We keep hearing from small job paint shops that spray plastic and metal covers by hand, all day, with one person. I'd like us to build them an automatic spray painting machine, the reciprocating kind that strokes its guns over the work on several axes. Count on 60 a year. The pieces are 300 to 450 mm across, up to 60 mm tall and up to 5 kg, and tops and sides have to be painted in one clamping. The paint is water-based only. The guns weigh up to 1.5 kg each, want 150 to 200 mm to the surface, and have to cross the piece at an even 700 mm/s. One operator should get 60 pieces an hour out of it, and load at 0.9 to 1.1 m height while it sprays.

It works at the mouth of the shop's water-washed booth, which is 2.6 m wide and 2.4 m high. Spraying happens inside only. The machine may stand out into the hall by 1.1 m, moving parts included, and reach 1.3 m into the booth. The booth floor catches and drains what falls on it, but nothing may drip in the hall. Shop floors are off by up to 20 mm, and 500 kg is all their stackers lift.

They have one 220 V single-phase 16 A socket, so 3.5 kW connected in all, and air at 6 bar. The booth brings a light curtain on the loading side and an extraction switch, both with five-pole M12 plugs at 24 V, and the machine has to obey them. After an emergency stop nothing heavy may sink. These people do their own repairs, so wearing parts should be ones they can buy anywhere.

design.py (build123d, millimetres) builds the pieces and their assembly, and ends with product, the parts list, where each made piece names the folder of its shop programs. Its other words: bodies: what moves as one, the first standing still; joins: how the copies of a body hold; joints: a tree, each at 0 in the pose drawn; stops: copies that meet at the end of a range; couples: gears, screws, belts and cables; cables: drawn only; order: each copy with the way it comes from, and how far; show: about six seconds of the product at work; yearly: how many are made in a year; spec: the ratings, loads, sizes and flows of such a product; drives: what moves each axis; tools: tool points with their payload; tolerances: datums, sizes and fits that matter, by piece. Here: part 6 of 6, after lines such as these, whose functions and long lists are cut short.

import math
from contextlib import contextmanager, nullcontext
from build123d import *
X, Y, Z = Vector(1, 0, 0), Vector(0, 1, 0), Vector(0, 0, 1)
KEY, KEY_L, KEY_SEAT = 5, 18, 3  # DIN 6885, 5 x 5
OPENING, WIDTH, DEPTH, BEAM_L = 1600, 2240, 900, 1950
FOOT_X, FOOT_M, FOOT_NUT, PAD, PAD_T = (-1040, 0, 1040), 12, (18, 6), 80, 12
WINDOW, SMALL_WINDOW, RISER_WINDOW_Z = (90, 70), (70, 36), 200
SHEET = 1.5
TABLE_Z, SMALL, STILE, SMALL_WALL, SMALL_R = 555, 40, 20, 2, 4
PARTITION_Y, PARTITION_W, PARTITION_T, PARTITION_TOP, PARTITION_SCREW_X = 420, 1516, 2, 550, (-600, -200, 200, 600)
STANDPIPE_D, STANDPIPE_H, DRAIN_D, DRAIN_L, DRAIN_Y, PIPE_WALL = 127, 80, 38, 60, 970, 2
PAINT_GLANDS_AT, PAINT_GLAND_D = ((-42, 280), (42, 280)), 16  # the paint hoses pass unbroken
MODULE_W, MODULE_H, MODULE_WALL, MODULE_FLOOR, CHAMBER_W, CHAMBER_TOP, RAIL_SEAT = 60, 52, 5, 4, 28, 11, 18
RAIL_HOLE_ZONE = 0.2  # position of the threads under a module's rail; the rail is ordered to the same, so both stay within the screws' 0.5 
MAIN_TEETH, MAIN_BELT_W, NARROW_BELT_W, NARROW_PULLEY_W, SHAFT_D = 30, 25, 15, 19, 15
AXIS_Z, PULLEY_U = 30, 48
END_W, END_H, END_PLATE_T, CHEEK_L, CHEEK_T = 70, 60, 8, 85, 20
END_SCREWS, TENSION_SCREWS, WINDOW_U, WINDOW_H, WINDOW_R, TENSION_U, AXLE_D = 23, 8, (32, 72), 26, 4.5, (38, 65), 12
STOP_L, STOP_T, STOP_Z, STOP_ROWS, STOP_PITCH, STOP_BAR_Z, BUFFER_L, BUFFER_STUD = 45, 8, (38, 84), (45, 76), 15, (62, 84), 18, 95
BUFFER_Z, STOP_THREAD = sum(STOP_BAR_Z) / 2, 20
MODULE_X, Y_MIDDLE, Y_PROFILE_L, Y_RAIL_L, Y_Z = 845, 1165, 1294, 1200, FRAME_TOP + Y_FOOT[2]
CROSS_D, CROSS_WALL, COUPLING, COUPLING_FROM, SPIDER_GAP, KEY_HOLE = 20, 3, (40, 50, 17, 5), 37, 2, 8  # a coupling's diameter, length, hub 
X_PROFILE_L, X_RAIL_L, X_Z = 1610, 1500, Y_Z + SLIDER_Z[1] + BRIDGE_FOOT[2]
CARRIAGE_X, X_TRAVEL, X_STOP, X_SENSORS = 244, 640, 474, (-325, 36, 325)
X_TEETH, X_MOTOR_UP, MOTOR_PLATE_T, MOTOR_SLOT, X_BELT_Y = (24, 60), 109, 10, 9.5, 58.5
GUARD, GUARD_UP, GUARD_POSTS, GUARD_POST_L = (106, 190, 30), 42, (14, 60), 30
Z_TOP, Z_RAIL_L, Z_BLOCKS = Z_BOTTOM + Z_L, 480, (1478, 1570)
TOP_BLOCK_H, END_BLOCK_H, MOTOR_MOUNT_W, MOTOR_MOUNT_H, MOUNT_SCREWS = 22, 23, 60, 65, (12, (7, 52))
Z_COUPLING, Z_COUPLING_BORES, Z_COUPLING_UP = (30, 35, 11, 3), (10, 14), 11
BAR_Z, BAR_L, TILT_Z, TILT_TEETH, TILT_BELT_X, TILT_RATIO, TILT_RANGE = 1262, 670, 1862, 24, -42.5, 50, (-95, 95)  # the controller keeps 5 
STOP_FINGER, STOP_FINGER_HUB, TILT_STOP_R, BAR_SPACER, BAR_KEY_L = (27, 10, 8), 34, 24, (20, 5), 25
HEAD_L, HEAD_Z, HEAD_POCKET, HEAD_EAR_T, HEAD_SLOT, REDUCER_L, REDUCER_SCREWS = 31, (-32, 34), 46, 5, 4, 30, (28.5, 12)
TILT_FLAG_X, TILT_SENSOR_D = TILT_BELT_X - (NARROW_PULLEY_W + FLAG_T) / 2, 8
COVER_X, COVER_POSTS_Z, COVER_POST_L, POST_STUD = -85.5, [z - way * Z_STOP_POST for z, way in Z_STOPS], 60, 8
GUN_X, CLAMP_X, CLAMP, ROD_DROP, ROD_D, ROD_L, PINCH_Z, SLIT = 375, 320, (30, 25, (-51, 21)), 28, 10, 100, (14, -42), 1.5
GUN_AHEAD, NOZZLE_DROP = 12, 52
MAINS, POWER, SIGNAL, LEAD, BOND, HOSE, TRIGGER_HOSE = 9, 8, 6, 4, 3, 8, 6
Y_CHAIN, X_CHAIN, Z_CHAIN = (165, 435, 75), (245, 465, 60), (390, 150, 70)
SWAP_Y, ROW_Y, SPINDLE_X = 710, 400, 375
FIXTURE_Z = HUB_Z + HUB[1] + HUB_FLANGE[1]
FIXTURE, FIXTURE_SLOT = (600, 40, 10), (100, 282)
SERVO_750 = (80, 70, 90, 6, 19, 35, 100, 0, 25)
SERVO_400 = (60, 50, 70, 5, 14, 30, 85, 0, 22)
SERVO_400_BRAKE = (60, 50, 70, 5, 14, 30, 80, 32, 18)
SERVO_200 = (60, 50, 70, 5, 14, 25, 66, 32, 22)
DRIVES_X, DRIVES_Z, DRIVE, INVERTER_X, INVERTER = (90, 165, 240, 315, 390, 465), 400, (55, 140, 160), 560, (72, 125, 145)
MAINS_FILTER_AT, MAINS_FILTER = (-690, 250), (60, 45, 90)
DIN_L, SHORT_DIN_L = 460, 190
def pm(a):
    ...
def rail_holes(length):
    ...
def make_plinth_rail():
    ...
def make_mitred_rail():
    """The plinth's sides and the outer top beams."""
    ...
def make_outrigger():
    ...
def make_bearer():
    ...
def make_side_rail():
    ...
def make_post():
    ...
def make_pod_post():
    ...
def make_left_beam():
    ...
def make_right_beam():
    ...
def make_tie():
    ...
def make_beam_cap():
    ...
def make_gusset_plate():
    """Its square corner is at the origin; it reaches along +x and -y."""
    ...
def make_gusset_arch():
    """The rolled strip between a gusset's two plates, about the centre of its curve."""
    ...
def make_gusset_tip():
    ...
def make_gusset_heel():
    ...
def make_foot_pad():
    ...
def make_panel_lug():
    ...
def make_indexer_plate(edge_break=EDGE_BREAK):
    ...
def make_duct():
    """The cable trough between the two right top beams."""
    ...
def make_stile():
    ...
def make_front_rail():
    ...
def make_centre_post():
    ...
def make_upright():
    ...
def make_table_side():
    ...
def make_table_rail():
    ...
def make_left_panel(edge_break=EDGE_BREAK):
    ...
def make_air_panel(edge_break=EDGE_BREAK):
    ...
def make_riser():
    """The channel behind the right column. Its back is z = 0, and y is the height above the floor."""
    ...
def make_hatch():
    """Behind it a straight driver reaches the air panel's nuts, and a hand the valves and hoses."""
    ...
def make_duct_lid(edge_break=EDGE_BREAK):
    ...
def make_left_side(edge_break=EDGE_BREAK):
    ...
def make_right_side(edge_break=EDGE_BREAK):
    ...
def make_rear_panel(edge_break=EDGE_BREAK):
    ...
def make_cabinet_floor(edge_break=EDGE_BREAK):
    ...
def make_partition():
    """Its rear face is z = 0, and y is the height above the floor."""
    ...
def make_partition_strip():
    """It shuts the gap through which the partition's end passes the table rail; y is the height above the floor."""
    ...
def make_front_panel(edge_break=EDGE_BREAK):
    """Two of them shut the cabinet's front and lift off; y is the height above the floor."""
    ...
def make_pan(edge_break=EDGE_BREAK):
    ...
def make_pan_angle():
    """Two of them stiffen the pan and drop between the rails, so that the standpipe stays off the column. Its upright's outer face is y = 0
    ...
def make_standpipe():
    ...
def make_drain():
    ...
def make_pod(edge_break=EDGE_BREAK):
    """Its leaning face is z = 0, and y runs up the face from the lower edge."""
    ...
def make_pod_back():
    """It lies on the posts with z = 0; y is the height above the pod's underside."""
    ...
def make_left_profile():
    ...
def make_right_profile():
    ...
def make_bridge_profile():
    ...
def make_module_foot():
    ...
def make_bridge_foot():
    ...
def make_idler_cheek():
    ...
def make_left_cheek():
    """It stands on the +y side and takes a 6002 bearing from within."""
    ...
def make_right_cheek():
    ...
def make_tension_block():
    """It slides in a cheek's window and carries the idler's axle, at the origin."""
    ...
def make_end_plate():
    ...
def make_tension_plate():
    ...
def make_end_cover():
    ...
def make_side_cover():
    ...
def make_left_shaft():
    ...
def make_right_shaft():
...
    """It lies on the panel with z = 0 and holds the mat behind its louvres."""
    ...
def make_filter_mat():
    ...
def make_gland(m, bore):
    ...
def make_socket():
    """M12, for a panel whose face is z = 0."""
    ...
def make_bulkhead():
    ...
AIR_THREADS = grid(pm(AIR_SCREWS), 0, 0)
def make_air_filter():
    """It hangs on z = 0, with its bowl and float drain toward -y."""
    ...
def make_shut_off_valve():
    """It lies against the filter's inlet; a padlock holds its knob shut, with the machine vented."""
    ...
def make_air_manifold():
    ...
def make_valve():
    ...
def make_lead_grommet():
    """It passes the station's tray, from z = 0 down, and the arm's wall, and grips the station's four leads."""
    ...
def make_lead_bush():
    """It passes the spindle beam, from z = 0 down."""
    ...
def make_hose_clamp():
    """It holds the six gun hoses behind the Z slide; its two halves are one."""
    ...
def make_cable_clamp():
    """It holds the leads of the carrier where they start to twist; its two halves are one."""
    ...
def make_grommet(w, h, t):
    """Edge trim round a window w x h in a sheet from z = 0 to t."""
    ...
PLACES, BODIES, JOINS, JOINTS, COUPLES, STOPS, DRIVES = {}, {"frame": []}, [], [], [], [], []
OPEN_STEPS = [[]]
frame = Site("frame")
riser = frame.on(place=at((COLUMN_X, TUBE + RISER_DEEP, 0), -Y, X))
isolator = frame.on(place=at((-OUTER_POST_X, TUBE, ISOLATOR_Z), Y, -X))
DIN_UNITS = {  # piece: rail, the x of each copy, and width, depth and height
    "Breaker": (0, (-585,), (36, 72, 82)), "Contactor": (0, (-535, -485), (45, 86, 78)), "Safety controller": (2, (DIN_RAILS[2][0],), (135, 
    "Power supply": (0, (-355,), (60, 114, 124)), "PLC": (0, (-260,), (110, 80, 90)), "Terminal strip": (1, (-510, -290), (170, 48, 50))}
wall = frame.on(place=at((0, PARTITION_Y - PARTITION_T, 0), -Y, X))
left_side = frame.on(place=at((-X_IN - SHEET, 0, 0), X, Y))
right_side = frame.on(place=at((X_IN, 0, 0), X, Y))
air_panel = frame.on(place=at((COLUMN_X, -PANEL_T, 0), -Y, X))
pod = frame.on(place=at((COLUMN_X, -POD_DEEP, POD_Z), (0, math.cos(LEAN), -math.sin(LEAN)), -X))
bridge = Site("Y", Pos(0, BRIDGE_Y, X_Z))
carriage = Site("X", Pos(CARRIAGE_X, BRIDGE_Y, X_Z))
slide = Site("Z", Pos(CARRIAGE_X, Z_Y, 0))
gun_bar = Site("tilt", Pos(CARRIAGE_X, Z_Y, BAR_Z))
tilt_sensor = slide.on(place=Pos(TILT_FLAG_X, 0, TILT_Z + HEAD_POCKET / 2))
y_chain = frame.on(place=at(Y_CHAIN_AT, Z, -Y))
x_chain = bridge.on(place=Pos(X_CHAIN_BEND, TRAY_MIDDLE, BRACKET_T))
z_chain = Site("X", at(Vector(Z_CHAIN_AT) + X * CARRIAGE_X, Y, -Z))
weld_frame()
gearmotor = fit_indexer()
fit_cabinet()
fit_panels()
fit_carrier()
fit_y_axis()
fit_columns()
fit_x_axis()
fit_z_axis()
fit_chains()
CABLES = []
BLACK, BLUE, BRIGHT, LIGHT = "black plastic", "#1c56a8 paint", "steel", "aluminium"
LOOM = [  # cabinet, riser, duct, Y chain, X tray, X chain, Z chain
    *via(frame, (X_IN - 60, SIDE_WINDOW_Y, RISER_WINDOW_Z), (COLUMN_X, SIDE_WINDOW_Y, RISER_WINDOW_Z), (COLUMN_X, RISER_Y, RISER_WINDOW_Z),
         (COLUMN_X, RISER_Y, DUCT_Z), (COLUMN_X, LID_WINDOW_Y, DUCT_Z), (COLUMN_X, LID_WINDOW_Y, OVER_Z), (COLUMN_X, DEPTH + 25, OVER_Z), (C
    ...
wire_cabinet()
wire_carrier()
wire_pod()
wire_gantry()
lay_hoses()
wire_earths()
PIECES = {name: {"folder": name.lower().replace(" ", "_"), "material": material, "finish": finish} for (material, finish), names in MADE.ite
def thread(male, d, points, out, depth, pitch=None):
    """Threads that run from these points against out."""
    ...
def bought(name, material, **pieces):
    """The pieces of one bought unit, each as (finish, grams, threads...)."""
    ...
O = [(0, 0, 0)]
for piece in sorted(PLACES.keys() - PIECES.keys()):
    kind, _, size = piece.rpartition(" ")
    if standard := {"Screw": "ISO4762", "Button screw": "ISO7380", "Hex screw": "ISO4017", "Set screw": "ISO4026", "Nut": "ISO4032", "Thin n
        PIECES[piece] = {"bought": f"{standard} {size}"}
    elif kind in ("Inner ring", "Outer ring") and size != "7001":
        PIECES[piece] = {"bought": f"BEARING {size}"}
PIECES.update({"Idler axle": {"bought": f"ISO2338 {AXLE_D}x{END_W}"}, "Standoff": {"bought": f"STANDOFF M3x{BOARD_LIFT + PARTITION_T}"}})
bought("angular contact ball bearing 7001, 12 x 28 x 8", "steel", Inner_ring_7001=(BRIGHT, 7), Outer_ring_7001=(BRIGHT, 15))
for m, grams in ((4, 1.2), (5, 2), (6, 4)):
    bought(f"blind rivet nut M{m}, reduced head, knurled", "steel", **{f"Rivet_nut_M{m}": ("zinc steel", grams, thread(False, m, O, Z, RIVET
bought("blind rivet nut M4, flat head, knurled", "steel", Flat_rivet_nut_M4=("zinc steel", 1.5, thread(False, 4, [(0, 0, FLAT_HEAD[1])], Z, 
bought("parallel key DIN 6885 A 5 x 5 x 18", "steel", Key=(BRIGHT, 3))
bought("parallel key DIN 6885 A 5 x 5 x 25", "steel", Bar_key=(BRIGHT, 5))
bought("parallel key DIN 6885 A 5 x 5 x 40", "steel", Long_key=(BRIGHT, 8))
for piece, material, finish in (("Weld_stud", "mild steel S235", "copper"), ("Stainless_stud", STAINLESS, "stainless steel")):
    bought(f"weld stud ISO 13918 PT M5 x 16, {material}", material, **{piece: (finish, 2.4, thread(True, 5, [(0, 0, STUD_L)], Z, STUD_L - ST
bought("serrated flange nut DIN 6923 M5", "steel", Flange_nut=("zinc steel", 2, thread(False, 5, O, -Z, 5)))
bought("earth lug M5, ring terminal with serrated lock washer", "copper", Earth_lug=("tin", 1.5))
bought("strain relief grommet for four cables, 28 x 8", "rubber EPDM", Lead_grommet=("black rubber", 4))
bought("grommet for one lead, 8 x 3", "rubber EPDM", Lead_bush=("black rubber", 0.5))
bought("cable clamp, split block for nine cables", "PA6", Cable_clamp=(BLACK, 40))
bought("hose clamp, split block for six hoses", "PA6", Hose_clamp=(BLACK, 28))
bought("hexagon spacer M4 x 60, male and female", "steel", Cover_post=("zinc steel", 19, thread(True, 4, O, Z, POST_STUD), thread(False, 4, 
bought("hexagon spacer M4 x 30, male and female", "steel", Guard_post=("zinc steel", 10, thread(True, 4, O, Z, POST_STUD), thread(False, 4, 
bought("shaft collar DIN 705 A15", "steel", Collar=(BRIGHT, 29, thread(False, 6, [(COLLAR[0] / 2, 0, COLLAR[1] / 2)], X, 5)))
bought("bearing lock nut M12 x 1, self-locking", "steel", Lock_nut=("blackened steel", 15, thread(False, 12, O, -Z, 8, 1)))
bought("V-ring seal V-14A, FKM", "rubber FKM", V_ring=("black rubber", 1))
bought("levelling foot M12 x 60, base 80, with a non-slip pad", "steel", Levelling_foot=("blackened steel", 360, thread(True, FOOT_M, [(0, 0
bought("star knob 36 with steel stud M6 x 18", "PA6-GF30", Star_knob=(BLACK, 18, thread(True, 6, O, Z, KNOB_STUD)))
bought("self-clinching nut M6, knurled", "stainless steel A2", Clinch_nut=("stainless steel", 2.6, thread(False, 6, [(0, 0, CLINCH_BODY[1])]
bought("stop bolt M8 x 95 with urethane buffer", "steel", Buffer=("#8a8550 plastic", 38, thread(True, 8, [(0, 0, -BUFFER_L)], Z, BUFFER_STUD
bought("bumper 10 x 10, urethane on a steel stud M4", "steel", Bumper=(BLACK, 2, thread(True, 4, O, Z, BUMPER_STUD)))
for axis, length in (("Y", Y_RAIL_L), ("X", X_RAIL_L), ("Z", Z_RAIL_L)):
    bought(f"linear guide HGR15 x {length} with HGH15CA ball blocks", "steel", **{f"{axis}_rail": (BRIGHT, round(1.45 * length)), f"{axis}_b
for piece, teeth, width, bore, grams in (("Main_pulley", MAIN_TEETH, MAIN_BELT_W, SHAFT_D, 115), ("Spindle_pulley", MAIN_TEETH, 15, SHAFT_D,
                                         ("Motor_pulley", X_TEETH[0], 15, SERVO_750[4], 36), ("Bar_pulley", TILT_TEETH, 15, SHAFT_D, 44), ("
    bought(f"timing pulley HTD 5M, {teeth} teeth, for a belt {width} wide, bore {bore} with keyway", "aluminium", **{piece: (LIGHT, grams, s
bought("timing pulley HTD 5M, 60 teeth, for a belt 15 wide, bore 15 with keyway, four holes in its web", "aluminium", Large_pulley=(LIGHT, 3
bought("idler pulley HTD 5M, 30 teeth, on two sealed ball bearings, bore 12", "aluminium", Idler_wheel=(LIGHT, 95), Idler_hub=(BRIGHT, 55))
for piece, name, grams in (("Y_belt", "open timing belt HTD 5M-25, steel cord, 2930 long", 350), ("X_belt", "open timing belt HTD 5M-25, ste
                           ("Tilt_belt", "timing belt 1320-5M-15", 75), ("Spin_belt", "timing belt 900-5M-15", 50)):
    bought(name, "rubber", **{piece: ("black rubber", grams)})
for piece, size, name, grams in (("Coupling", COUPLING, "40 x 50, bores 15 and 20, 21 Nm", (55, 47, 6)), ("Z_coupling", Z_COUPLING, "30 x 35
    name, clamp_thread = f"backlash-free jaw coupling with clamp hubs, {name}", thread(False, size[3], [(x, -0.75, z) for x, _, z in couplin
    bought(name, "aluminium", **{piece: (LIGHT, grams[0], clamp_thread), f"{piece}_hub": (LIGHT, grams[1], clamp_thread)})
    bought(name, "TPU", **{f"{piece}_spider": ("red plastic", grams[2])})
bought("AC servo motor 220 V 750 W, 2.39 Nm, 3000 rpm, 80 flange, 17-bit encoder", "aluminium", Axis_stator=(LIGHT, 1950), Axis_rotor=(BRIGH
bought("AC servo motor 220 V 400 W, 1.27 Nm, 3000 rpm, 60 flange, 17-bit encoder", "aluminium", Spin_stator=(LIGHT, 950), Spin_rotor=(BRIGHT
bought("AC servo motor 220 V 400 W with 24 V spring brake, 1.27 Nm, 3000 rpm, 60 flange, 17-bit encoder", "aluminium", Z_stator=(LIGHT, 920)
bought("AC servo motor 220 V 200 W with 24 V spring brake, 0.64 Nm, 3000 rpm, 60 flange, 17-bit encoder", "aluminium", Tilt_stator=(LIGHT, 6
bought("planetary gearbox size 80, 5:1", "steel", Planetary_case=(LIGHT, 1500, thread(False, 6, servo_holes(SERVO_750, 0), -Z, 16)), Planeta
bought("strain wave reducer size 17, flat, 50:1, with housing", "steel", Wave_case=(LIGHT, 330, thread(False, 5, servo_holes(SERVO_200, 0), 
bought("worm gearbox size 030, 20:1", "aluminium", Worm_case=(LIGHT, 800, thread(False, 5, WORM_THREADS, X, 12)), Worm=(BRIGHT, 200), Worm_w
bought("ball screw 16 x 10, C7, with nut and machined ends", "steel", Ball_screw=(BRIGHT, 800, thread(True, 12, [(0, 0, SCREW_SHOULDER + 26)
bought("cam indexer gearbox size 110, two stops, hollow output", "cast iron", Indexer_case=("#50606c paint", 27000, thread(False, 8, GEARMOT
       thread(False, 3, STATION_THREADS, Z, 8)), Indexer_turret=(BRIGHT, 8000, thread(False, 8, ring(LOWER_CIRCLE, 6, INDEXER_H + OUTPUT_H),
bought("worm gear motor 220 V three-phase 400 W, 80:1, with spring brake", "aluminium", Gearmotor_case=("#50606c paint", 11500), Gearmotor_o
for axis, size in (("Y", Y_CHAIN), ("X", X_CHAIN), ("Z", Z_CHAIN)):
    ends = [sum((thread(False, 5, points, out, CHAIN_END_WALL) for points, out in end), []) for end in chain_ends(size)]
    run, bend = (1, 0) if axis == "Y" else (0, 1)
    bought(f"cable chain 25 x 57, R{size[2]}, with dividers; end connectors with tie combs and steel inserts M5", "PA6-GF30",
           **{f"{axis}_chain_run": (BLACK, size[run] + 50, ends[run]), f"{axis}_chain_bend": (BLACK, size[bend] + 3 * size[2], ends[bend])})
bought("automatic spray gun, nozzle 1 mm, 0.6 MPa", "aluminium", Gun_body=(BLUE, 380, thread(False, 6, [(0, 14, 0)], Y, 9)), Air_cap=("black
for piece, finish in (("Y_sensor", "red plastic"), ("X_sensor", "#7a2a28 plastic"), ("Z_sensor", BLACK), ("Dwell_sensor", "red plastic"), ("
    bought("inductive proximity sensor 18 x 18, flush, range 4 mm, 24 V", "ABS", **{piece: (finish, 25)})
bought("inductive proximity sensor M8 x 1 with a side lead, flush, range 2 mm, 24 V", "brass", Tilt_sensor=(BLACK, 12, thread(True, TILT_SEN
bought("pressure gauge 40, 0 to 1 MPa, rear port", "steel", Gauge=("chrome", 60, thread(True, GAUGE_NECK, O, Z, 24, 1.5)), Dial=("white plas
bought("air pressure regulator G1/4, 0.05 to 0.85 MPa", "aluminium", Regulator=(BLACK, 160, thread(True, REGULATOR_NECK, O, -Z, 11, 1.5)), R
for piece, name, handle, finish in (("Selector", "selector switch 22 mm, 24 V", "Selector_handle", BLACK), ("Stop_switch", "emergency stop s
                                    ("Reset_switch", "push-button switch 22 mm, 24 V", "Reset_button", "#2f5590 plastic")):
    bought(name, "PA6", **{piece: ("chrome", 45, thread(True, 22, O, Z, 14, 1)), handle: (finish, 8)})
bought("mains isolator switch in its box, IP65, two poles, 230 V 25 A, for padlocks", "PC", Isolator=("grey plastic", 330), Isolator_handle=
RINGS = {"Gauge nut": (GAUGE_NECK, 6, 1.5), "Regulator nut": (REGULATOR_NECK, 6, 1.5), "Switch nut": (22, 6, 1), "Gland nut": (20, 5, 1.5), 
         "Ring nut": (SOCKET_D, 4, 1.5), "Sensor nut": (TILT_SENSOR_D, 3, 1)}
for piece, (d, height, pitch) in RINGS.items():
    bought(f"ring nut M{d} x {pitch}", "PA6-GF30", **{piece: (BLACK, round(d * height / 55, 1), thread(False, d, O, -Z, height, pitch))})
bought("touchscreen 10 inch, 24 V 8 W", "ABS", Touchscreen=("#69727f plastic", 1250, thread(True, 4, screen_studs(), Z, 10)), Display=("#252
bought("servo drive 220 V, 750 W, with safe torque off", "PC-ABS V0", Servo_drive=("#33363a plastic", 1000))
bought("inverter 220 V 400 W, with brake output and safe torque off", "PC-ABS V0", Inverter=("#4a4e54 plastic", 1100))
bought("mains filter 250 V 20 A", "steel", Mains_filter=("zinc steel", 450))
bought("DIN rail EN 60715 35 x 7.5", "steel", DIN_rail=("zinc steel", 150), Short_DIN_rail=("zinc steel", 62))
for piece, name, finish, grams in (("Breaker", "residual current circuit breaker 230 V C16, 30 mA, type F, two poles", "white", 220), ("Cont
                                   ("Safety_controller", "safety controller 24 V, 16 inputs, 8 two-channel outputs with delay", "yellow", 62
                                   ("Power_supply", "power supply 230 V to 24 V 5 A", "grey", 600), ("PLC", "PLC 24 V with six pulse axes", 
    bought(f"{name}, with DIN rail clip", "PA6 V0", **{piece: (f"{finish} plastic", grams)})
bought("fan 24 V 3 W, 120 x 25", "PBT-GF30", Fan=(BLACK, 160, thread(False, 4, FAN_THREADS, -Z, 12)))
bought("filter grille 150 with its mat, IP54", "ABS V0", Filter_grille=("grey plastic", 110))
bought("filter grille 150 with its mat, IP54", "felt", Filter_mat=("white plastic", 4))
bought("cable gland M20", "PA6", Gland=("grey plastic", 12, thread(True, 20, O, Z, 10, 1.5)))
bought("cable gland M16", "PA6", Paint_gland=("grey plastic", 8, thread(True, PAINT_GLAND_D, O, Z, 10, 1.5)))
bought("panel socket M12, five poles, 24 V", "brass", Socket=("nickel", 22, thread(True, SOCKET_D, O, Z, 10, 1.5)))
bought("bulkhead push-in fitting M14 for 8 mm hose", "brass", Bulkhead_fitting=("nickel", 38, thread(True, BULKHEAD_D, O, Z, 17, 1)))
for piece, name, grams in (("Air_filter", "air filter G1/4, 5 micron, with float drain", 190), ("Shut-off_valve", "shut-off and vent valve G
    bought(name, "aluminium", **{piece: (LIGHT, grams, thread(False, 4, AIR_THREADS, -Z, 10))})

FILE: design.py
bought("solenoid valve 3/2, G1/8, 24 V 3 W", "aluminium", Trigger_valve=(LIGHT, 130, thread(False, 4, AIR_THREADS, -Z, 10)))
for piece in ("Grommet", "Small_grommet"):
    bought("edge trim, rubber U-channel", "rubber EPDM", **{piece: ("black rubber", 12)})
PIECES["Foot pad"]["threads"] = thread(False, FOOT_M, O, -Z, PAD_T)
PIECES["Tilt head"]["threads"] = thread(False, TILT_SENSOR_D, [(TILT_FLAG_X + MOTOR_MOUNT_W / 2, 0, HEAD_Z[1])], Z, HEAD_Z[1] - HEAD_POCKET / 2, 1)
PIECES["Stop bar"]["threads"] = thread(False, 8, [(-STOP_L / 2, 0, BUFFER_Z)], -X, STOP_THREAD)


def rail_threads(length):
    """The tolerance of the row under a module's rail, which is drilled and tapped in one set-up."""
    return {"features": [{"at": [x, 0, (CHAMBER_TOP + RAIL_SEAT) / 2], "position": RAIL_HOLE_ZONE} for x in rail_holes(length)]}


def copies(piece, part):
    return [place * part for place in PLACES[piece]]


if __name__ == "__main__":
    assembly = Compound(children=[
        *copies("Plinth rail", make_plinth_rail()),  # Plinth rail
        *copies("Bearer", make_bearer()),  # Bearer
        *copies("Foot pad", make_foot_pad()),  # Foot pad
        *copies("Outrigger", make_outrigger()),  # Outrigger
        *copies("Indexer plate", make_indexer_plate()),  # Indexer plate
        *copies("Mitred rail", make_mitred_rail()),  # Mitred rail
        *copies("Post", make_post()),  # Post
        *copies("Side rail", make_side_rail()),  # Side rail
        *copies("Left beam", make_left_beam()),  # Left beam
        *copies("Beam cap", make_beam_cap()),  # Beam cap
        *copies("Tie", make_tie()),  # Tie
        *copies("Panel lug", make_panel_lug()),  # Panel lug
        *copies("Gusset plate", make_gusset_plate()),  # Gusset plate
        *copies("Gusset arch", make_gusset_arch()),  # Gusset arch
        *copies("Gusset tip", make_gusset_tip()),  # Gusset tip
        *copies("Gusset heel", make_gusset_heel()),  # Gusset heel
        *copies("Pod post", make_pod_post()),  # Pod post
        *copies("Riser", make_riser()),  # Riser
        *copies("Hatch", make_hatch()),  # Hatch
        *copies("Right beam", make_right_beam()),  # Right beam
        *copies("Duct", make_duct()),  # Duct
        *copies("Stile", make_stile()),  # Stile
        *copies("Front rail", make_front_rail()),  # Front rail
        *copies("Centre post", make_centre_post()),  # Centre post
        *copies("Upright", make_upright()),  # Upright
        *copies("Table side", make_table_side()),  # Table side

        *copies("Table rail", make_table_rail()),  # Table rail
        *copies("Indexer spacer", make_indexer_spacer()),  # Indexer spacer
        *copies("Station flag", make_station_flag()),  # Station flag
        *copies("Cabinet floor", make_cabinet_floor()),  # Cabinet floor
        *copies("Partition", make_partition()),  # Partition
        *copies("Partition strip", make_partition_strip()),  # Partition strip
        *copies("Interface board", make_interface_board()),  # Interface board
        *copies("Front panel", make_front_panel()),  # Front panel
        *copies("Left side", make_left_side()),  # Left side
        *copies("Right side", make_right_side()),  # Right side
        *copies("Rear panel", make_rear_panel()),  # Rear panel
        *copies("Pan", make_pan()),  # Pan
        *copies("Standpipe", make_standpipe()),  # Standpipe
        *copies("Drain", make_drain()),  # Drain
        *copies("Pan angle", make_pan_angle()),  # Pan angle
        *copies("Swap arm", make_swap_arm()),  # Swap arm
        *copies("Arm floor", make_arm_floor()),  # Arm floor
        *copies("Arm cap", make_arm_cap()),  # Arm cap
        *copies("Column", make_column()),  # Column
        *copies("Upper flange", make_upper_flange()),  # Upper flange
        *copies("Lower flange", make_lower_flange()),  # Lower flange
        *copies("Skirt", make_skirt()),  # Skirt
        *copies("Hub cover", make_hub_cover()),  # Hub cover
        *copies("Hub gasket", make_hub_gasket()),  # Hub gasket
        *copies("Station tray", make_station_tray()),  # Station tray
        *copies("Spindle housing", make_spindle_housing()),  # Spindle housing
        *copies("Spindle", make_spindle()),  # Spindle
        *copies("Spindle sleeve", make_spindle_sleeve()),  # Spindle sleeve
        *copies("Housing cap", make_housing_cap()),  # Housing cap
        *copies("Spindle beam", make_spindle_beam()),  # Spindle beam
        *copies("Spindle flag", make_spindle_flag()),  # Spindle flag
        *copies("Station cover", make_station_cover()),  # Station cover
        *copies("Box beam", make_box_beam()),  # Box beam
        *copies("Slinger", make_slinger()),  # Slinger
        *copies("Fixture hub", make_fixture_hub()),  # Fixture hub
        *copies("Fixture bar", make_fixture_bar()),  # Fixture bar
        *copies("Fixture stop", make_fixture_stop()),  # Fixture stop
        *copies("Left panel", make_left_panel()),  # Left panel
        *copies("Air panel", make_air_panel()),  # Air panel
        *copies("Duct lid", make_duct_lid()),  # Duct lid
        *copies("Pod back", make_pod_back()),  # Pod back
        *copies("Pod", make_pod()),  # Pod
        *copies("Module foot", make_module_foot()),  # Module foot
        *copies("Left profile", make_left_profile()),  # Left profile
        *copies("Saddle", make_saddle()),  # Saddle
        *copies("Left shaft", make_left_shaft()),  # Left shaft
        *copies("Left cheek", make_left_cheek()),  # Left cheek
        *copies("Right cheek", make_right_cheek()),  # Right cheek
        *copies("End plate", make_end_plate()),  # End plate
        *copies("Tension block", make_tension_block()),  # Tension block
        *copies("Idler cheek", make_idler_cheek()),  # Idler cheek
        *copies("Tension plate", make_tension_plate()),  # Tension plate
        *copies("End cover", make_end_cover()),  # End cover
        *copies("Y slider", make_y_slider()),  # Y slider
        *copies("Cross shaft", make_cross_shaft()),  # Cross shaft
        *copies("Right profile", make_right_profile()),  # Right profile
        *copies("Right shaft", make_right_shaft()),  # Right shaft
        *copies("Sensor dog", make_sensor_dog()),  # Sensor dog
        *copies("Limit dog", make_limit_dog()),  # Limit dog
        *copies("Gearbox adapter", make_gearbox_adapter()),  # Gearbox adapter
        *copies("Stop bar", make_stop_bar()),  # Stop bar
        *copies("Stop cheek", make_stop_cheek()),  # Stop cheek
        *copies("Bridge foot", make_bridge_foot()),  # Bridge foot
        *copies("Bridge profile", make_bridge_profile()),  # Bridge profile
        *copies("Bridge shaft", make_bridge_shaft()),  # Bridge shaft
        *copies("X slider", make_x_slider()),  # X slider
        *copies("Side cover", make_side_cover()),  # Side cover
        *copies("Motor plate", make_motor_plate()),  # Motor plate
        *copies("Belt guard", make_belt_guard()),  # Belt guard
        *copies("Z profile", make_z_profile()),  # Z profile
        *copies("Nut arm", make_nut_arm()),  # Nut arm
        *copies("Z stop", make_z_stop()),  # Z stop
        *copies("End block", make_end_block()),  # End block
        *copies("Top block", make_top_block()),  # Top block
        *copies("Motor mount", make_motor_mount()),  # Motor mount
        *copies("Screw cover", make_screw_cover()),  # Screw cover
        *copies("Carriage plate", make_carriage_plate()),  # Carriage plate
        *copies("Foot block", make_foot_block()),  # Foot block
        *copies("Bar sleeve", make_bar_sleeve()),  # Bar sleeve
        *copies("Gun bar", make_gun_bar()),  # Gun bar
        *copies("Bar spacer", make_bar_spacer()),  # Bar spacer
        *copies("Stop finger", make_stop_finger()),  # Stop finger
        *copies("Bar cap", make_bar_cap()),  # Bar cap
        *copies("Tilt head", make_tilt_head()),  # Tilt head
        *copies("Tilt flag", make_tilt_flag()),  # Tilt flag
        *copies("Head plate", make_head_plate()),  # Head plate
        *copies("Belt cover", make_belt_cover()),  # Belt cover
        *copies("Gun clamp", make_gun_clamp()),  # Gun clamp
        *copies("Gun rod", make_gun_rod()),  # Gun rod
        *copies("Y tray", make_y_tray()),  # Y tray
        *copies("Y chain bracket", make_y_chain_bracket()),  # Y chain bracket
        *copies("Tray arm", make_tray_arm()),  # Tray arm
        *copies("X tray", make_x_tray()),  # X tray
        *copies("X chain bracket", make_x_chain_bracket()),  # X chain bracket
        *copies("Z chain post", make_z_chain_post()),  # Z chain post
        *copies("Z chain arm", make_z_chain_arm()),  # Z chain arm
        *copies("Weld stud", make_weld_stud()),  # Weld stud
        *copies("Earth lug", make_earth_lug()),  # Earth lug
        *copies("Levelling foot", make_levelling_foot()),  # Levelling foot
        *copies("Cable clamp", make_cable_clamp()),  # Cable clamp
        *copies("Hose clamp", make_hose_clamp()),  # Hose clamp
        *copies("Indexer case", make_indexer_case()),  # Indexer case
        *copies("Indexer turret", make_indexer_turret()),  # Indexer turret
        *copies("Indexer cam", make_indexer_cam()),  # Indexer cam
        *copies("Dwell sensor", make_sensor()),  # Dwell sensor
        *copies("Station sensor", make_sensor()),  # Station sensor
        *copies("Spin sensor", make_sensor()),  # Spin sensor
        *copies("Tilt sensor", make_tilt_sensor()),  # Tilt sensor
        *copies("Sensor nut", make_panel_nut(*RINGS["Sensor nut"][:2])),  # Sensor nut
        *copies("Gearmotor case", make_gearmotor_case()),  # Gearmotor case
        *copies("Gearmotor output", make_gearmotor_output()),  # Gearmotor output
        *copies("Standoff", make_standoff()),  # Standoff
        *copies("Small grommet", make_grommet(*SMALL_WINDOW, PARTITION_T)),  # Small grommet
        *copies("Servo drive", make_control_unit(DRIVE)),  # Servo drive
        *copies("Inverter", make_control_unit(INVERTER)),  # Inverter
        *copies("Mains filter", make_control_unit(MAINS_FILTER, 4)),  # Mains filter
        *copies("DIN rail", make_din_rail(DIN_L)),  # DIN rail
        *copies("Short DIN rail", make_din_rail(SHORT_DIN_L)),  # Short DIN rail
        *copies("Breaker", make_din_unit(DIN_UNITS["Breaker"][2])),  # Breaker
        *copies("Contactor", make_din_unit(DIN_UNITS["Contactor"][2])),  # Contactor
        *copies("Safety controller", make_din_unit(DIN_UNITS["Safety controller"][2])),  # Safety controller
        *copies("Power supply", make_din_unit(DIN_UNITS["Power supply"][2])),  # Power supply
        *copies("PLC", make_din_unit(DIN_UNITS["PLC"][2])),  # PLC
        *copies("Terminal strip", make_din_unit(DIN_UNITS["Terminal strip"][2])),  # Terminal strip
        *copies("Fan", make_fan()),  # Fan
        *copies("Filter grille", make_filter_grille()),  # Filter grille
        *copies("Filter mat", make_filter_mat()),  # Filter mat
        *copies("Socket", make_socket()),  # Socket
        *copies("Ring nut", make_panel_nut(*RINGS["Ring nut"][:2])),  # Ring nut
        *copies("Isolator", make_isolator()),  # Isolator
        *copies("Isolator handle", make_isolator_handle()),  # Isolator handle
        *copies("Switch nut", make_panel_nut(*RINGS["Switch nut"][:2])),  # Switch nut
        *copies("Gland", make_gland(20, MAINS)),  # Gland
        *copies("Paint gland", make_gland(PAINT_GLAND_D, HOSE)),  # Paint gland
        *copies("Gland nut", make_panel_nut(*RINGS["Gland nut"][:2])),  # Gland nut
        *copies("Grommet", make_grommet(*WINDOW, SHEET)),  # Grommet
        *copies("Inner ring 6204", make_inner_ring(6204)),  # Inner ring 6204
        *copies("Outer ring 6204", make_outer_ring(6204)),  # Outer ring 6204
        *copies("Long key", make_key(SPINDLE_KEY_L)),  # Long key
        *copies("Bar key", make_key(BAR_KEY_L)),  # Bar key
        *copies("Spindle pulley", make_pulley(MAIN_TEETH, SHAFT_D)),  # Spindle pulley
        *copies("Lead grommet", make_lead_grommet()),  # Lead grommet
        *copies("Lead bush", make_lead_bush()),  # Lead bush
        *copies("Worm case", make_worm_case()),  # Worm case
        *copies("Worm", make_worm()),  # Worm
        *copies("Worm wheel", make_worm_wheel()),  # Worm wheel
        *copies("Spin stator", make_stator(SERVO_400)),  # Spin stator
        *copies("Spin rotor", make_rotor(SERVO_400)),  # Spin rotor
        *copies("Spin encoder", make_encoder(SERVO_400)),  # Spin encoder
        *copies("Gearbox pulley", make_pulley(MAIN_TEETH, SERVO_400[4])),  # Gearbox pulley
        *copies("Spin belt", make_belt((MAIN_TEETH, MAIN_TEETH), SPINDLE_X, NARROW_BELT_W)),  # Spin belt
        *copies("V ring", make_v_ring()),  # V ring
        *copies("Clinch nut", make_clinch_nut()),  # Clinch nut
        *copies("Star knob", make_star_knob()),  # Star knob
        *copies("Air filter", make_air_filter()),  # Air filter
        *copies("Shut-off valve", make_shut_off_valve()),  # Shut-off valve
        *copies("Air manifold", make_air_manifold()),  # Air manifold
        *copies("Trigger valve", make_valve()),  # Trigger valve
        *copies("Bulkhead fitting", make_bulkhead()),  # Bulkhead fitting
        *copies("Bulkhead nut", make_panel_nut(*RINGS["Bulkhead nut"][:2])),  # Bulkhead nut
        *copies("Flange nut", make_flange_nut()),  # Flange nut
        *copies("Gauge", make_gauge()),  # Gauge
        *copies("Dial", make_dial()),  # Dial
        *copies("Pointer", make_pointer()),  # Pointer
        *copies("Gauge nut", make_panel_nut(*RINGS["Gauge nut"][:2])),  # Gauge nut
        *copies("Regulator", make_regulator()),  # Regulator
        *copies("Regulator knob", make_regulator_knob()),  # Regulator knob
        *copies("Regulator nut", make_panel_nut(*RINGS["Regulator nut"][:2])),  # Regulator nut
        *copies("Touchscreen", make_touchscreen()),  # Touchscreen
        *copies("Display", make_display()),  # Display
        *copies("Selector", make_selector()),  # Selector
        *copies("Selector handle", make_selector_handle()),  # Selector handle
        *copies("Stop switch", make_selector()),  # Stop switch
        *copies("Stop button", make_stop_button()),  # Stop button
        *copies("Reset switch", make_selector()),  # Reset switch
        *copies("Reset button", make_reset_button()),  # Reset button
        *copies("Y rail", make_rail(Y_RAIL_L)),  # Y rail
        *copies("Y block", make_guide_block()),  # Y block
        *copies("Key", make_key(KEY_L)),  # Key
        *copies("Main pulley", make_main_pulley()),  # Main pulley
        *copies("Inner ring 6002", make_inner_ring(6002)),  # Inner ring 6002
        *copies("Outer ring 6002", make_outer_ring(6002)),  # Outer ring 6002
        *copies("Idler axle", make_pin(AXLE_D, END_W)),  # Idler axle
        *copies("Idler hub", make_idler_hub()),  # Idler hub
        *copies("Idler wheel", make_idler_wheel()),  # Idler wheel
        *copies("Y belt", make_belt((MAIN_TEETH, MAIN_TEETH), Y_PROFILE_L + 2 * PULLEY_U, MAIN_BELT_W)),  # Y belt
        *copies("Coupling", make_coupling_hub(COUPLING, SHAFT_D)),  # Coupling
        *copies("Coupling hub", make_coupling_hub(COUPLING, CROSS_D)),  # Coupling hub
        *copies("Coupling spider", make_spider(COUPLING)),  # Coupling spider
        *copies("Planetary case", make_planetary_case()),  # Planetary case
        *copies("Planetary sun", make_planetary_sun()),  # Planetary sun
        *copies("Planetary carrier", make_planetary_carrier()),  # Planetary carrier
        *copies("Axis stator", make_stator(SERVO_750)),  # Axis stator
        *copies("Axis rotor", make_rotor(SERVO_750)),  # Axis rotor
        *copies("Axis encoder", make_encoder(SERVO_750)),  # Axis encoder
        *copies("Buffer", make_buffer()),  # Buffer
        *copies("Y sensor", make_sensor()),  # Y sensor
        *copies("X rail", make_rail(X_RAIL_L)),  # X rail
        *copies("X block", make_guide_block()),  # X block
        *copies("X belt", make_belt((MAIN_TEETH, MAIN_TEETH), X_PROFILE_L + 2 * PULLEY_U, MAIN_BELT_W)),  # X belt
        *copies("Motor pulley", make_pulley(X_TEETH[0], SERVO_750[4])),  # Motor pulley
        *copies("Large pulley", make_large_pulley()),  # Large pulley
        *copies("Motor belt", make_belt(X_TEETH, X_MOTOR_UP, NARROW_BELT_W)),  # Motor belt
        *copies("Guard post", make_spacer(GUARD_POST_L)),  # Guard post
        *copies("X sensor", make_sensor()),  # X sensor
        *copies("Z rail", make_rail(Z_RAIL_L)),  # Z rail
        *copies("Z block", make_guide_block()),  # Z block
        *copies("Ball screw", make_ball_screw()),  # Ball screw
        *copies("Ball nut", make_ball_nut()),  # Ball nut
        *copies("Bumper", make_bumper()),  # Bumper
        *copies("Inner ring 6000", make_inner_ring(6000)),  # Inner ring 6000
        *copies("Outer ring 6000", make_outer_ring(6000)),  # Outer ring 6000
        *copies("Inner ring 7001", make_inner_ring(7001)),  # Inner ring 7001
        *copies("Outer ring 7001", make_outer_ring(7001)),  # Outer ring 7001
        *copies("Lock nut", make_lock_nut()),  # Lock nut
        *copies("Z coupling", make_coupling_hub(Z_COUPLING, Z_COUPLING_BORES[0])),  # Z coupling
        *copies("Z coupling hub", make_coupling_hub(Z_COUPLING, Z_COUPLING_BORES[1])),  # Z coupling hub
        *copies("Z coupling spider", make_spider(Z_COUPLING)),  # Z coupling spider
        *copies("Z stator", make_stator(SERVO_400_BRAKE)),  # Z stator
        *copies("Z rotor", make_rotor(SERVO_400_BRAKE, keyed=False)),  # Z rotor
        *copies("Z encoder", make_encoder(SERVO_400_BRAKE)),  # Z encoder
        *copies("Z brake", make_brake(SERVO_400_BRAKE)),  # Z brake
        *copies("Z sensor", make_sensor()),  # Z sensor
        *copies("Collar", make_collar()),  # Collar
        *copies("Bar pulley", make_pulley(TILT_TEETH, SHAFT_D)),  # Bar pulley
        *copies("Wave case", make_wave_case()),  # Wave case
        *copies("Wave generator", make_wave_generator()),  # Wave generator
        *copies("Flexspline", make_flexspline()),  # Flexspline
        *copies("Tilt pulley", make_pulley(TILT_TEETH, SERVO_200[4])),  # Tilt pulley
        *copies("Tilt belt", make_belt((TILT_TEETH, TILT_TEETH), TILT_Z - BAR_Z, NARROW_BELT_W)),  # Tilt belt
        *copies("Cover post", make_spacer(COVER_POST_L)),  # Cover post
        *copies("Tilt stator", make_stator(SERVO_200)),  # Tilt stator
        *copies("Tilt rotor", make_rotor(SERVO_200)),  # Tilt rotor
        *copies("Tilt encoder", make_encoder(SERVO_200)),  # Tilt encoder
        *copies("Tilt brake", make_brake(SERVO_200)),  # Tilt brake
        *copies("Gun body", make_gun_body()),  # Gun body
        *copies("Air cap", make_air_cap()),  # Air cap
        *copies("Y chain bend", make_chain(Y_CHAIN, Keep.BOTTOM, True)),  # Y chain bend
        *copies("Y chain run", make_chain(Y_CHAIN, Keep.TOP, True)),  # Y chain run
        *copies("X chain run", make_chain(X_CHAIN, Keep.BOTTOM)),  # X chain run
        *copies("X chain bend", make_chain(X_CHAIN, Keep.TOP)),  # X chain bend
        *copies("Stainless stud", make_weld_stud()),  # Stainless stud
        *copies("Z chain run", make_chain(Z_CHAIN, Keep.BOTTOM)),  # Z chain run
        *copies("Z chain bend", make_chain(Z_CHAIN, Keep.TOP)),  # Z chain bend
        *copies("Button screw M3x6", make_button_screw(3, 6)),  # Button screw M3x6
        *copies("Button screw M4x6", make_button_screw(4, 6)),  # Button screw M4x6
        *copies("Button screw M4x8", make_button_screw(4, 8)),  # Button screw M4x8
        *copies("Button screw M4x10", make_button_screw(4, 10)),  # Button screw M4x10
        *copies("Button screw M4x20", make_button_screw(4, 20)),  # Button screw M4x20
        *copies("Button screw M4x25", make_button_screw(4, 25)),  # Button screw M4x25
        *copies("Button screw M5x6", make_button_screw(5, 6)),  # Button screw M5x6
        *copies("Button screw M5x8", make_button_screw(5, 8)),  # Button screw M5x8
        *copies("Button screw M5x10", make_button_screw(5, 10)),  # Button screw M5x10
        *copies("Button screw M5x12", make_button_screw(5, 12)),  # Button screw M5x12
        *copies("Button screw M5x20", make_button_screw(5, 20)),  # Button screw M5x20
        *copies("Button screw M5x30", make_button_screw(5, 30)),  # Button screw M5x30
        *copies("Hex screw M8x25", make_hex_screw(8, 25)),  # Hex screw M8x25
        *copies("Flat rivet nut M4", make_flat_rivet_nut()),  # Flat rivet nut M4
        *copies("Nut M4", make_nut(4, 7, 3.2)),  # Nut M4
        *copies("Nut M5", make_nut(5, 8, 4.7)),  # Nut M5
        *copies("Nut M8", make_nut(8, 13, 6.8)),  # Nut M8
        *copies("Rivet nut M4", make_rivet_nut(4)),  # Rivet nut M4
        *copies("Rivet nut M5", make_rivet_nut(5)),  # Rivet nut M5
        *copies("Rivet nut M6", make_rivet_nut(6)),  # Rivet nut M6
        *copies("Screw M3x12", make_cap_screw(3, 12)),  # Screw M3x12
        *copies("Screw M3x20", make_cap_screw(3, 20)),  # Screw M3x20
        *copies("Screw M4x8", make_cap_screw(4, 8)),  # Screw M4x8
        *copies("Screw M4x12", make_cap_screw(4, 12)),  # Screw M4x12
        *copies("Screw M4x16", make_cap_screw(4, 16)),  # Screw M4x16
        *copies("Screw M4x30", make_cap_screw(4, 30)),  # Screw M4x30
        *copies("Screw M4x45", make_cap_screw(4, 45)),  # Screw M4x45
        *copies("Screw M5x12", make_cap_screw(5, 12)),  # Screw M5x12
        *copies("Screw M5x16", make_cap_screw(5, 16)),  # Screw M5x16
        *copies("Screw M5x20", make_cap_screw(5, 20)),  # Screw M5x20
        *copies("Screw M5x30", make_cap_screw(5, 30)),  # Screw M5x30
        *copies("Screw M5x50", make_cap_screw(5, 50)),  # Screw M5x50
        *copies("Screw M5x60", make_cap_screw(5, 60)),  # Screw M5x60
        *copies("Screw M6x10", make_cap_screw(6, 10)),  # Screw M6x10
        *copies("Screw M6x16", make_cap_screw(6, 16)),  # Screw M6x16
        *copies("Screw M6x20", make_cap_screw(6, 20)),  # Screw M6x20
        *copies("Screw M6x25", make_cap_screw(6, 25)),  # Screw M6x25
        *copies("Screw M6x30", make_cap_screw(6, 30)),  # Screw M6x30
        *copies("Screw M6x50", make_cap_screw(6, 50)),  # Screw M6x50
        *copies("Screw M6x60", make_cap_screw(6, 60)),  # Screw M6x60
        *copies("Screw M6x65", make_cap_screw(6, 65)),  # Screw M6x65
        *copies("Screw M8x30", make_cap_screw(8, 30)),  # Screw M8x30
        *copies("Screw M10x90", make_cap_screw(10, 90)),  # Screw M10x90
        *copies("Set screw M3x6", make_set_screw(3, 6)),  # Set screw M3x6
        *copies("Set screw M4x5", make_set_screw(4, 5)),  # Set screw M4x5
        *copies("Set screw M6x6", make_set_screw(6, 6)),  # Set screw M6x6
        *copies("Set screw M6x8", make_set_screw(6, 8)),  # Set screw M6x8
        *copies("Stud M5x16", make_pin(5, 16)),  # Stud M5x16
        *copies("Thin nut M12", make_nut(FOOT_M, *FOOT_NUT)),  # Thin nut M12
    ])

product = {
    "name": "Multi-axis reciprocating spray painting machine",
    "yearly": 60,

    "pieces": PIECES,
    "bodies": BODIES,
    "joins": JOINS,
    "joints": JOINTS,
    "stops": STOPS,
    "couples": COUPLES,
    "drives": DRIVES,
    "tolerances": {"Left profile": rail_threads(Y_RAIL_L), "Right profile": rail_threads(Y_RAIL_L), "Bridge profile": rail_threads(X_RAIL_L)},
    "tools": [{"on": f"Gun body-{k + 1}", "at": gun_bar.point((x, -GUN_AHEAD, -ROD_DROP - NOZZLE_DROP)), "payload_kg": 1.5} for k, x in enumerate(pm(GUN_X))]
             + [{"on": f"Fixture hub-{k + 1}", "at": [*place.position][:2] + [FIXTURE_Z + FIXTURE[2]], "payload_kg": 5} for k, place in enumerate(PLACES["Fixture hub"])],
    # Mains, 220 V 16 A: isolator, gland, terminal strip, residual current breaker, filter, two contactors in series, terminal strip, then six servo drives and the inverter (1.5 mm2 each).
    # 24 V 5 A: the power supply, fed ahead of the contactors, serves PLC, safety controller, touchscreen, sensors, fan and the interface board.
    # Drives 1 to 6 run Y and X (750 W, 13 A peak), Z (400 W, 8 A), tilt (200 W, 5 A) and the two spins (400 W, 8 A); each motor has a power and an encoder cable, and each drive a pulse cable from the PLC.
    # The inverter runs the swap's gear motor (400 W, 2.3 A) and lifts its brake through the same cable.
    # While the gantry moves, the PLC holds the swap and the spin of the front row, to stay within 3.5 kW.
    # The interface board switches the brakes of Z and tilt (0.3 A each) and both trigger valves (0.13 A each) from PLC outputs, and takes its 24 V through the safety controller.
    # Three Y, three X and two Z sensors, the home sensors of tilt and both spins and the dwell sensor reach PLC inputs over the terminal strip; the two selectors and the touchscreen go to the PLC.
    # The two station sensors go to the safety controller, which tells the PLC which row is in front; from each station the inverter may only run back toward the other.
    # Stop button, two channels: the safety controller tells the PLC, which ramps all axes down; after 0.2 s it takes the torque off all seven drives, each by its own lead, and drops both contactors and the board,
    # so that the brakes close and the triggers vent. Power comes back only with the reset button, and only if both contactors' mirror contacts have closed.
    # The booth's light curtain and extraction switch are not part of the machine, and plug into the two sockets. The curtain takes the torque off the swap and off the spin whose row is in front, while the gantry sprays on;
    # with neither station sensor made it acts as the stop button. Without extraction the contactors and the triggers stay off.
    # The fan blows in through its filter, so that the cabinet's air leaves by the second filter and the panels' gaps.
    # Earth: every motor cable has an earth core; frame, partition, left side, pan, both stations with the arm, bridge and Z slide have a wire and a stud or screw of their own.
    "cables": CABLES,
    "order": OPEN_STEPS[0],
    "show": [
        {"move": {"X": -CARRIAGE_X - 250, "Y": -120, "Z": 40, "tilt": 35}, "seconds": 0.8},
        {"move": {"X": 30, "Y": 60, "tilt": 0, "rear spin": 90}, "seconds": 0.9},
        {"move": {"X": -CARRIAGE_X - 250, "Y": 340, "Z": -60, "tilt": -45, "rear spin": 180}, "seconds": 0.9},
        {"move": {"X": -CARRIAGE_X, "Y": 100, "Z": 90, "tilt": 0, "rear spin": 360}, "seconds": 0.7},
        {"move": {"swap": 180}, "seconds": 3.5},
        {"move": {"X": 0, "Y": 0, "Z": 0, "front spin": 180}, "seconds": 0.7}],
    "spec": {"grams": 450000, "size": [WIDTH, None, None], "volts": 220, "watts": 3500,
             "flows": [{"of": "water", "bar": 0, "in": [0, DRAIN_Y, TABLE_Z - 2], "out": [0, DRAIN_Y, TABLE_Z - DRAIN_L + 2], "bore": 30}]},
}
